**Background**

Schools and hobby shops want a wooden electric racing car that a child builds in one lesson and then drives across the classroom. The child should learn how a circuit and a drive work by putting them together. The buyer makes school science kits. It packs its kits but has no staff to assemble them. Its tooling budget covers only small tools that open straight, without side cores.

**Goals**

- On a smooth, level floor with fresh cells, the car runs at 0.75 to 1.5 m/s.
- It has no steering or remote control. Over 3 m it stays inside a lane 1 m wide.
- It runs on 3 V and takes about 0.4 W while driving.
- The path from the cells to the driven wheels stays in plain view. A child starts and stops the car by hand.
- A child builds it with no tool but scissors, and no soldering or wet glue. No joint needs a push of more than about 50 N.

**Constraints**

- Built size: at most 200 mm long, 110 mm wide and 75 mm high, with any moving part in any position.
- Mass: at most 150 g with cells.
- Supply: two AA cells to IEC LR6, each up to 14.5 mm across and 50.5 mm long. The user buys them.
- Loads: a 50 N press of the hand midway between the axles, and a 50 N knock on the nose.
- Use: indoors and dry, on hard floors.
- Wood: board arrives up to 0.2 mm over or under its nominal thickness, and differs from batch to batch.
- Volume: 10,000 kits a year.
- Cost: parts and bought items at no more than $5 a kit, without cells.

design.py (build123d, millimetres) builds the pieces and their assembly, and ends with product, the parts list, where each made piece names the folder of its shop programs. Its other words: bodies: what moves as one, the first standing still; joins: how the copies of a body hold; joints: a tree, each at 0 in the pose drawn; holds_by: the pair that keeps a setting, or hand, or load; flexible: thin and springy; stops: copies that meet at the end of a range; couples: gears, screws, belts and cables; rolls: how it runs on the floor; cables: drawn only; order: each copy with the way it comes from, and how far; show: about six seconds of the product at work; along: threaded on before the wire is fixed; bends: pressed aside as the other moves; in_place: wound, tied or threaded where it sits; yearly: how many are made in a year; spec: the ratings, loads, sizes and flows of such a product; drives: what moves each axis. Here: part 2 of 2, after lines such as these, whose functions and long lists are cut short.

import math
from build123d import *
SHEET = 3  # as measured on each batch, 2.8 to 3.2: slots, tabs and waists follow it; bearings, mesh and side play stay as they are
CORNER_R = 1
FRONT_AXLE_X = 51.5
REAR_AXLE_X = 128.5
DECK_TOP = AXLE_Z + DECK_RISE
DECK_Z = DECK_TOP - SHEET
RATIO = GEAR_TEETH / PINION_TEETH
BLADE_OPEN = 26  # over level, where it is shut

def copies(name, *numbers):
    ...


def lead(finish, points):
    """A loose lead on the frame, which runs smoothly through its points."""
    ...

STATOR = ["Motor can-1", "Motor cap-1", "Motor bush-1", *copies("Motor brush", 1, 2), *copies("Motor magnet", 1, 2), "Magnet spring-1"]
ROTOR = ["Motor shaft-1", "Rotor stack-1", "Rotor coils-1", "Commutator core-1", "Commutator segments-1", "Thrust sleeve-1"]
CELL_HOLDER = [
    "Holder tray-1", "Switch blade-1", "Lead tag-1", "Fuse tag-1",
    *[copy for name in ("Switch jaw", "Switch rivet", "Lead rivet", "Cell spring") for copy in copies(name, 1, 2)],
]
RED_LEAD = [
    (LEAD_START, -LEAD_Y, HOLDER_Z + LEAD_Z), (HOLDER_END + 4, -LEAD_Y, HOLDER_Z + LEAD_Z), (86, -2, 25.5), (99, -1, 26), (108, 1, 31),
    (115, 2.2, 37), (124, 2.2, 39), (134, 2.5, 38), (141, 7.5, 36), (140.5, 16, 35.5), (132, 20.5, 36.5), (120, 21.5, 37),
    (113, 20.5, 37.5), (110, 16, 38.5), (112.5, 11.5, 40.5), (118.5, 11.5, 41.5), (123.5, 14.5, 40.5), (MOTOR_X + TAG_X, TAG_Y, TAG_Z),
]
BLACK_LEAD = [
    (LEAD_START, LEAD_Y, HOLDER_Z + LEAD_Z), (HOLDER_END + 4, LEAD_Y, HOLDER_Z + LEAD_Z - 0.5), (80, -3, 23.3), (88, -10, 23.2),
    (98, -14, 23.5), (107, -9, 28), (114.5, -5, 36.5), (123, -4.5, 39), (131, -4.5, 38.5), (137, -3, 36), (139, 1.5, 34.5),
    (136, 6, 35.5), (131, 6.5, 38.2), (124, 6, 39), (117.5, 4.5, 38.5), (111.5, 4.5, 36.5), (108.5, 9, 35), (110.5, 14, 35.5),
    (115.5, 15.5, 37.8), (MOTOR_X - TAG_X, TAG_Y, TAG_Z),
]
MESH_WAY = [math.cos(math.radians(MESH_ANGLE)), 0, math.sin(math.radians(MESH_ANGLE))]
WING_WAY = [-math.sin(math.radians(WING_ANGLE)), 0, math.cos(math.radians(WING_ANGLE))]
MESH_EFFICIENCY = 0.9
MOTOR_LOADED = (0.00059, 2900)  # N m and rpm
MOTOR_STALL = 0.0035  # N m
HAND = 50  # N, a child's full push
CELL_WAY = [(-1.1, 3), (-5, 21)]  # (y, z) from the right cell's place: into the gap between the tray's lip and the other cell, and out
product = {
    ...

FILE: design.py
    "drives": [{
        "joint": "rear axle", "by": ["Motor can-1", "Motor shaft-1"], "speed": 6 * MOTOR_LOADED[1] / RATIO,
        "rated": MOTOR_LOADED[0] * RATIO * MESH_EFFICIENCY, "peak": MOTOR_STALL * RATIO * MESH_EFFICIENCY,
    }],
    "rolls": {
        "along": [-1, 0, 0], "driven_by": "rear axle",
        "wheels": [["front axle", "Tyre-1"], ["front axle", "Tyre-2"], ["rear axle", "Tyre-3"], ["rear axle", "Tyre-4"]],
    },
    # One rail: two AA cells in series, 3 V; the motor takes 0.12 A running and 0.53 A stalled, and leads and switch bear 1 A.
    # Left cell's plus, Lead rivet-2, Fuse tag-1, red lead, Motor brush-1, commutator and coils, Motor brush-2, black lead,
    # Lead tag-1, Cell spring-2, right cell, Switch rivet-1, blade, jaw, Switch rivet-2, Cell spring-1, left cell's minus.
    # The blade is the only switch and the only stop; there is no driver, sensor or brake. The fuse carries 0.75 A and trips at 1.5 A.
    "cables": [lead("red pvc", RED_LEAD), lead("black pvc", BLACK_LEAD)],
    "order": [
        {"put": ["Chassis-1"]},
        {"group": "geared axle", "steps": [{"put": ["Rear axle-1"]}, {"put": ["Spur gear-1"], "from": [0, -1, 0], "travel": 35}]},
        {"put": ["@geared axle"], "from": [0, 0, -1], "travel": 15},
        {"put": ["Rear plate-1", "Front plate-1"], "from": [0, -1, 0], "travel": 30},
        {"put": ["Rear plate-2", "Front plate-2"], "from": [0, 1, 0], "travel": 30},
        {"put": ["Front axle-1"], "from": [0, -1, 0], "travel": 80},
        {"put": copies("Spacer ring", 1, 5), "from": [0, -1, 0], "travel": 25},
        {"put": copies("Spacer ring", 2, 6), "from": [0, 1, 0], "travel": 25},
        {"put": ["Spacer ring-3"], "from": [0, -1, 0], "travel": 25},
        {"put": ["Spacer ring-4"], "from": [0, 1, 0], "travel": 25},
        *[
            step for n, side in zip((1, 2, 3, 4), (-1, 1, -1, 1)) for step in (
                {"group": f"wheel {n}", "steps": [{"put": [f"Wheel hub-{n}"]}, {"put": [f"Tyre-{n}"], "from": [0, side, 0], "travel": 15}]},
                {"put": [f"@wheel {n}"], "from": [0, side, 0], "travel": 20},
            )
        ],
        {"group": "motor", "steps": [{"put": STATOR + ROTOR}, {"put": ["Pinion-1"], "from": [0, -1, 0], "travel": 12}]},
        {"put": ["@motor"], "from": MESH_WAY, "travel": 45},
        {"put": copies("Cable tie", 1, 2), "in_place": "threaded"},  # drawn tight, they centre the motor between their holes, and so set the mesh
        {"put": ["Foam pad-1"], "from": [0, 0, 1], "travel": 25},
        {"put": CELL_HOLDER, "from": [0, 0, 1], "travel": 25},
        {"put": ["Wing-1"], "from": WING_WAY, "travel": 15},
        *[{"put": [f"AA cell-{n}"], "path": [[0, side * y, z] for y, z in CELL_WAY]} for n, side in ((1, -1), (2, 1))],
    ],
    "show": [
        {"move": {"switch": 45}, "seconds": 0.6},
        {"move": {"switch": -BLADE_OPEN}, "seconds": 0.9},
        {"move": {"rear axle": 1080}, "seconds": 3.6, "steady": True},
        {"move": {"switch": 0}, "seconds": 0.9},
    ],
    "spec": {
        "size": [171, 95, 60], "grams": 131, "volts": 3, "watts": 0.4,
        # In use it carries nothing but its cells; these are a hand on the deck between the axles, and a knock on the nose
        "loads": [
            {"on": "Chassis-1", "newtons": HAND, "way": [0, 0, -1], "at": [(FRONT_AXLE_X + REAR_AXLE_X) / 2, 0, DECK_TOP]},
            {"on": "Chassis-1", "newtons": HAND, "way": [1, 0, 0], "at": [CORNER_R, 0, DECK_Z + SHEET / 2]},
        ],
    },
}
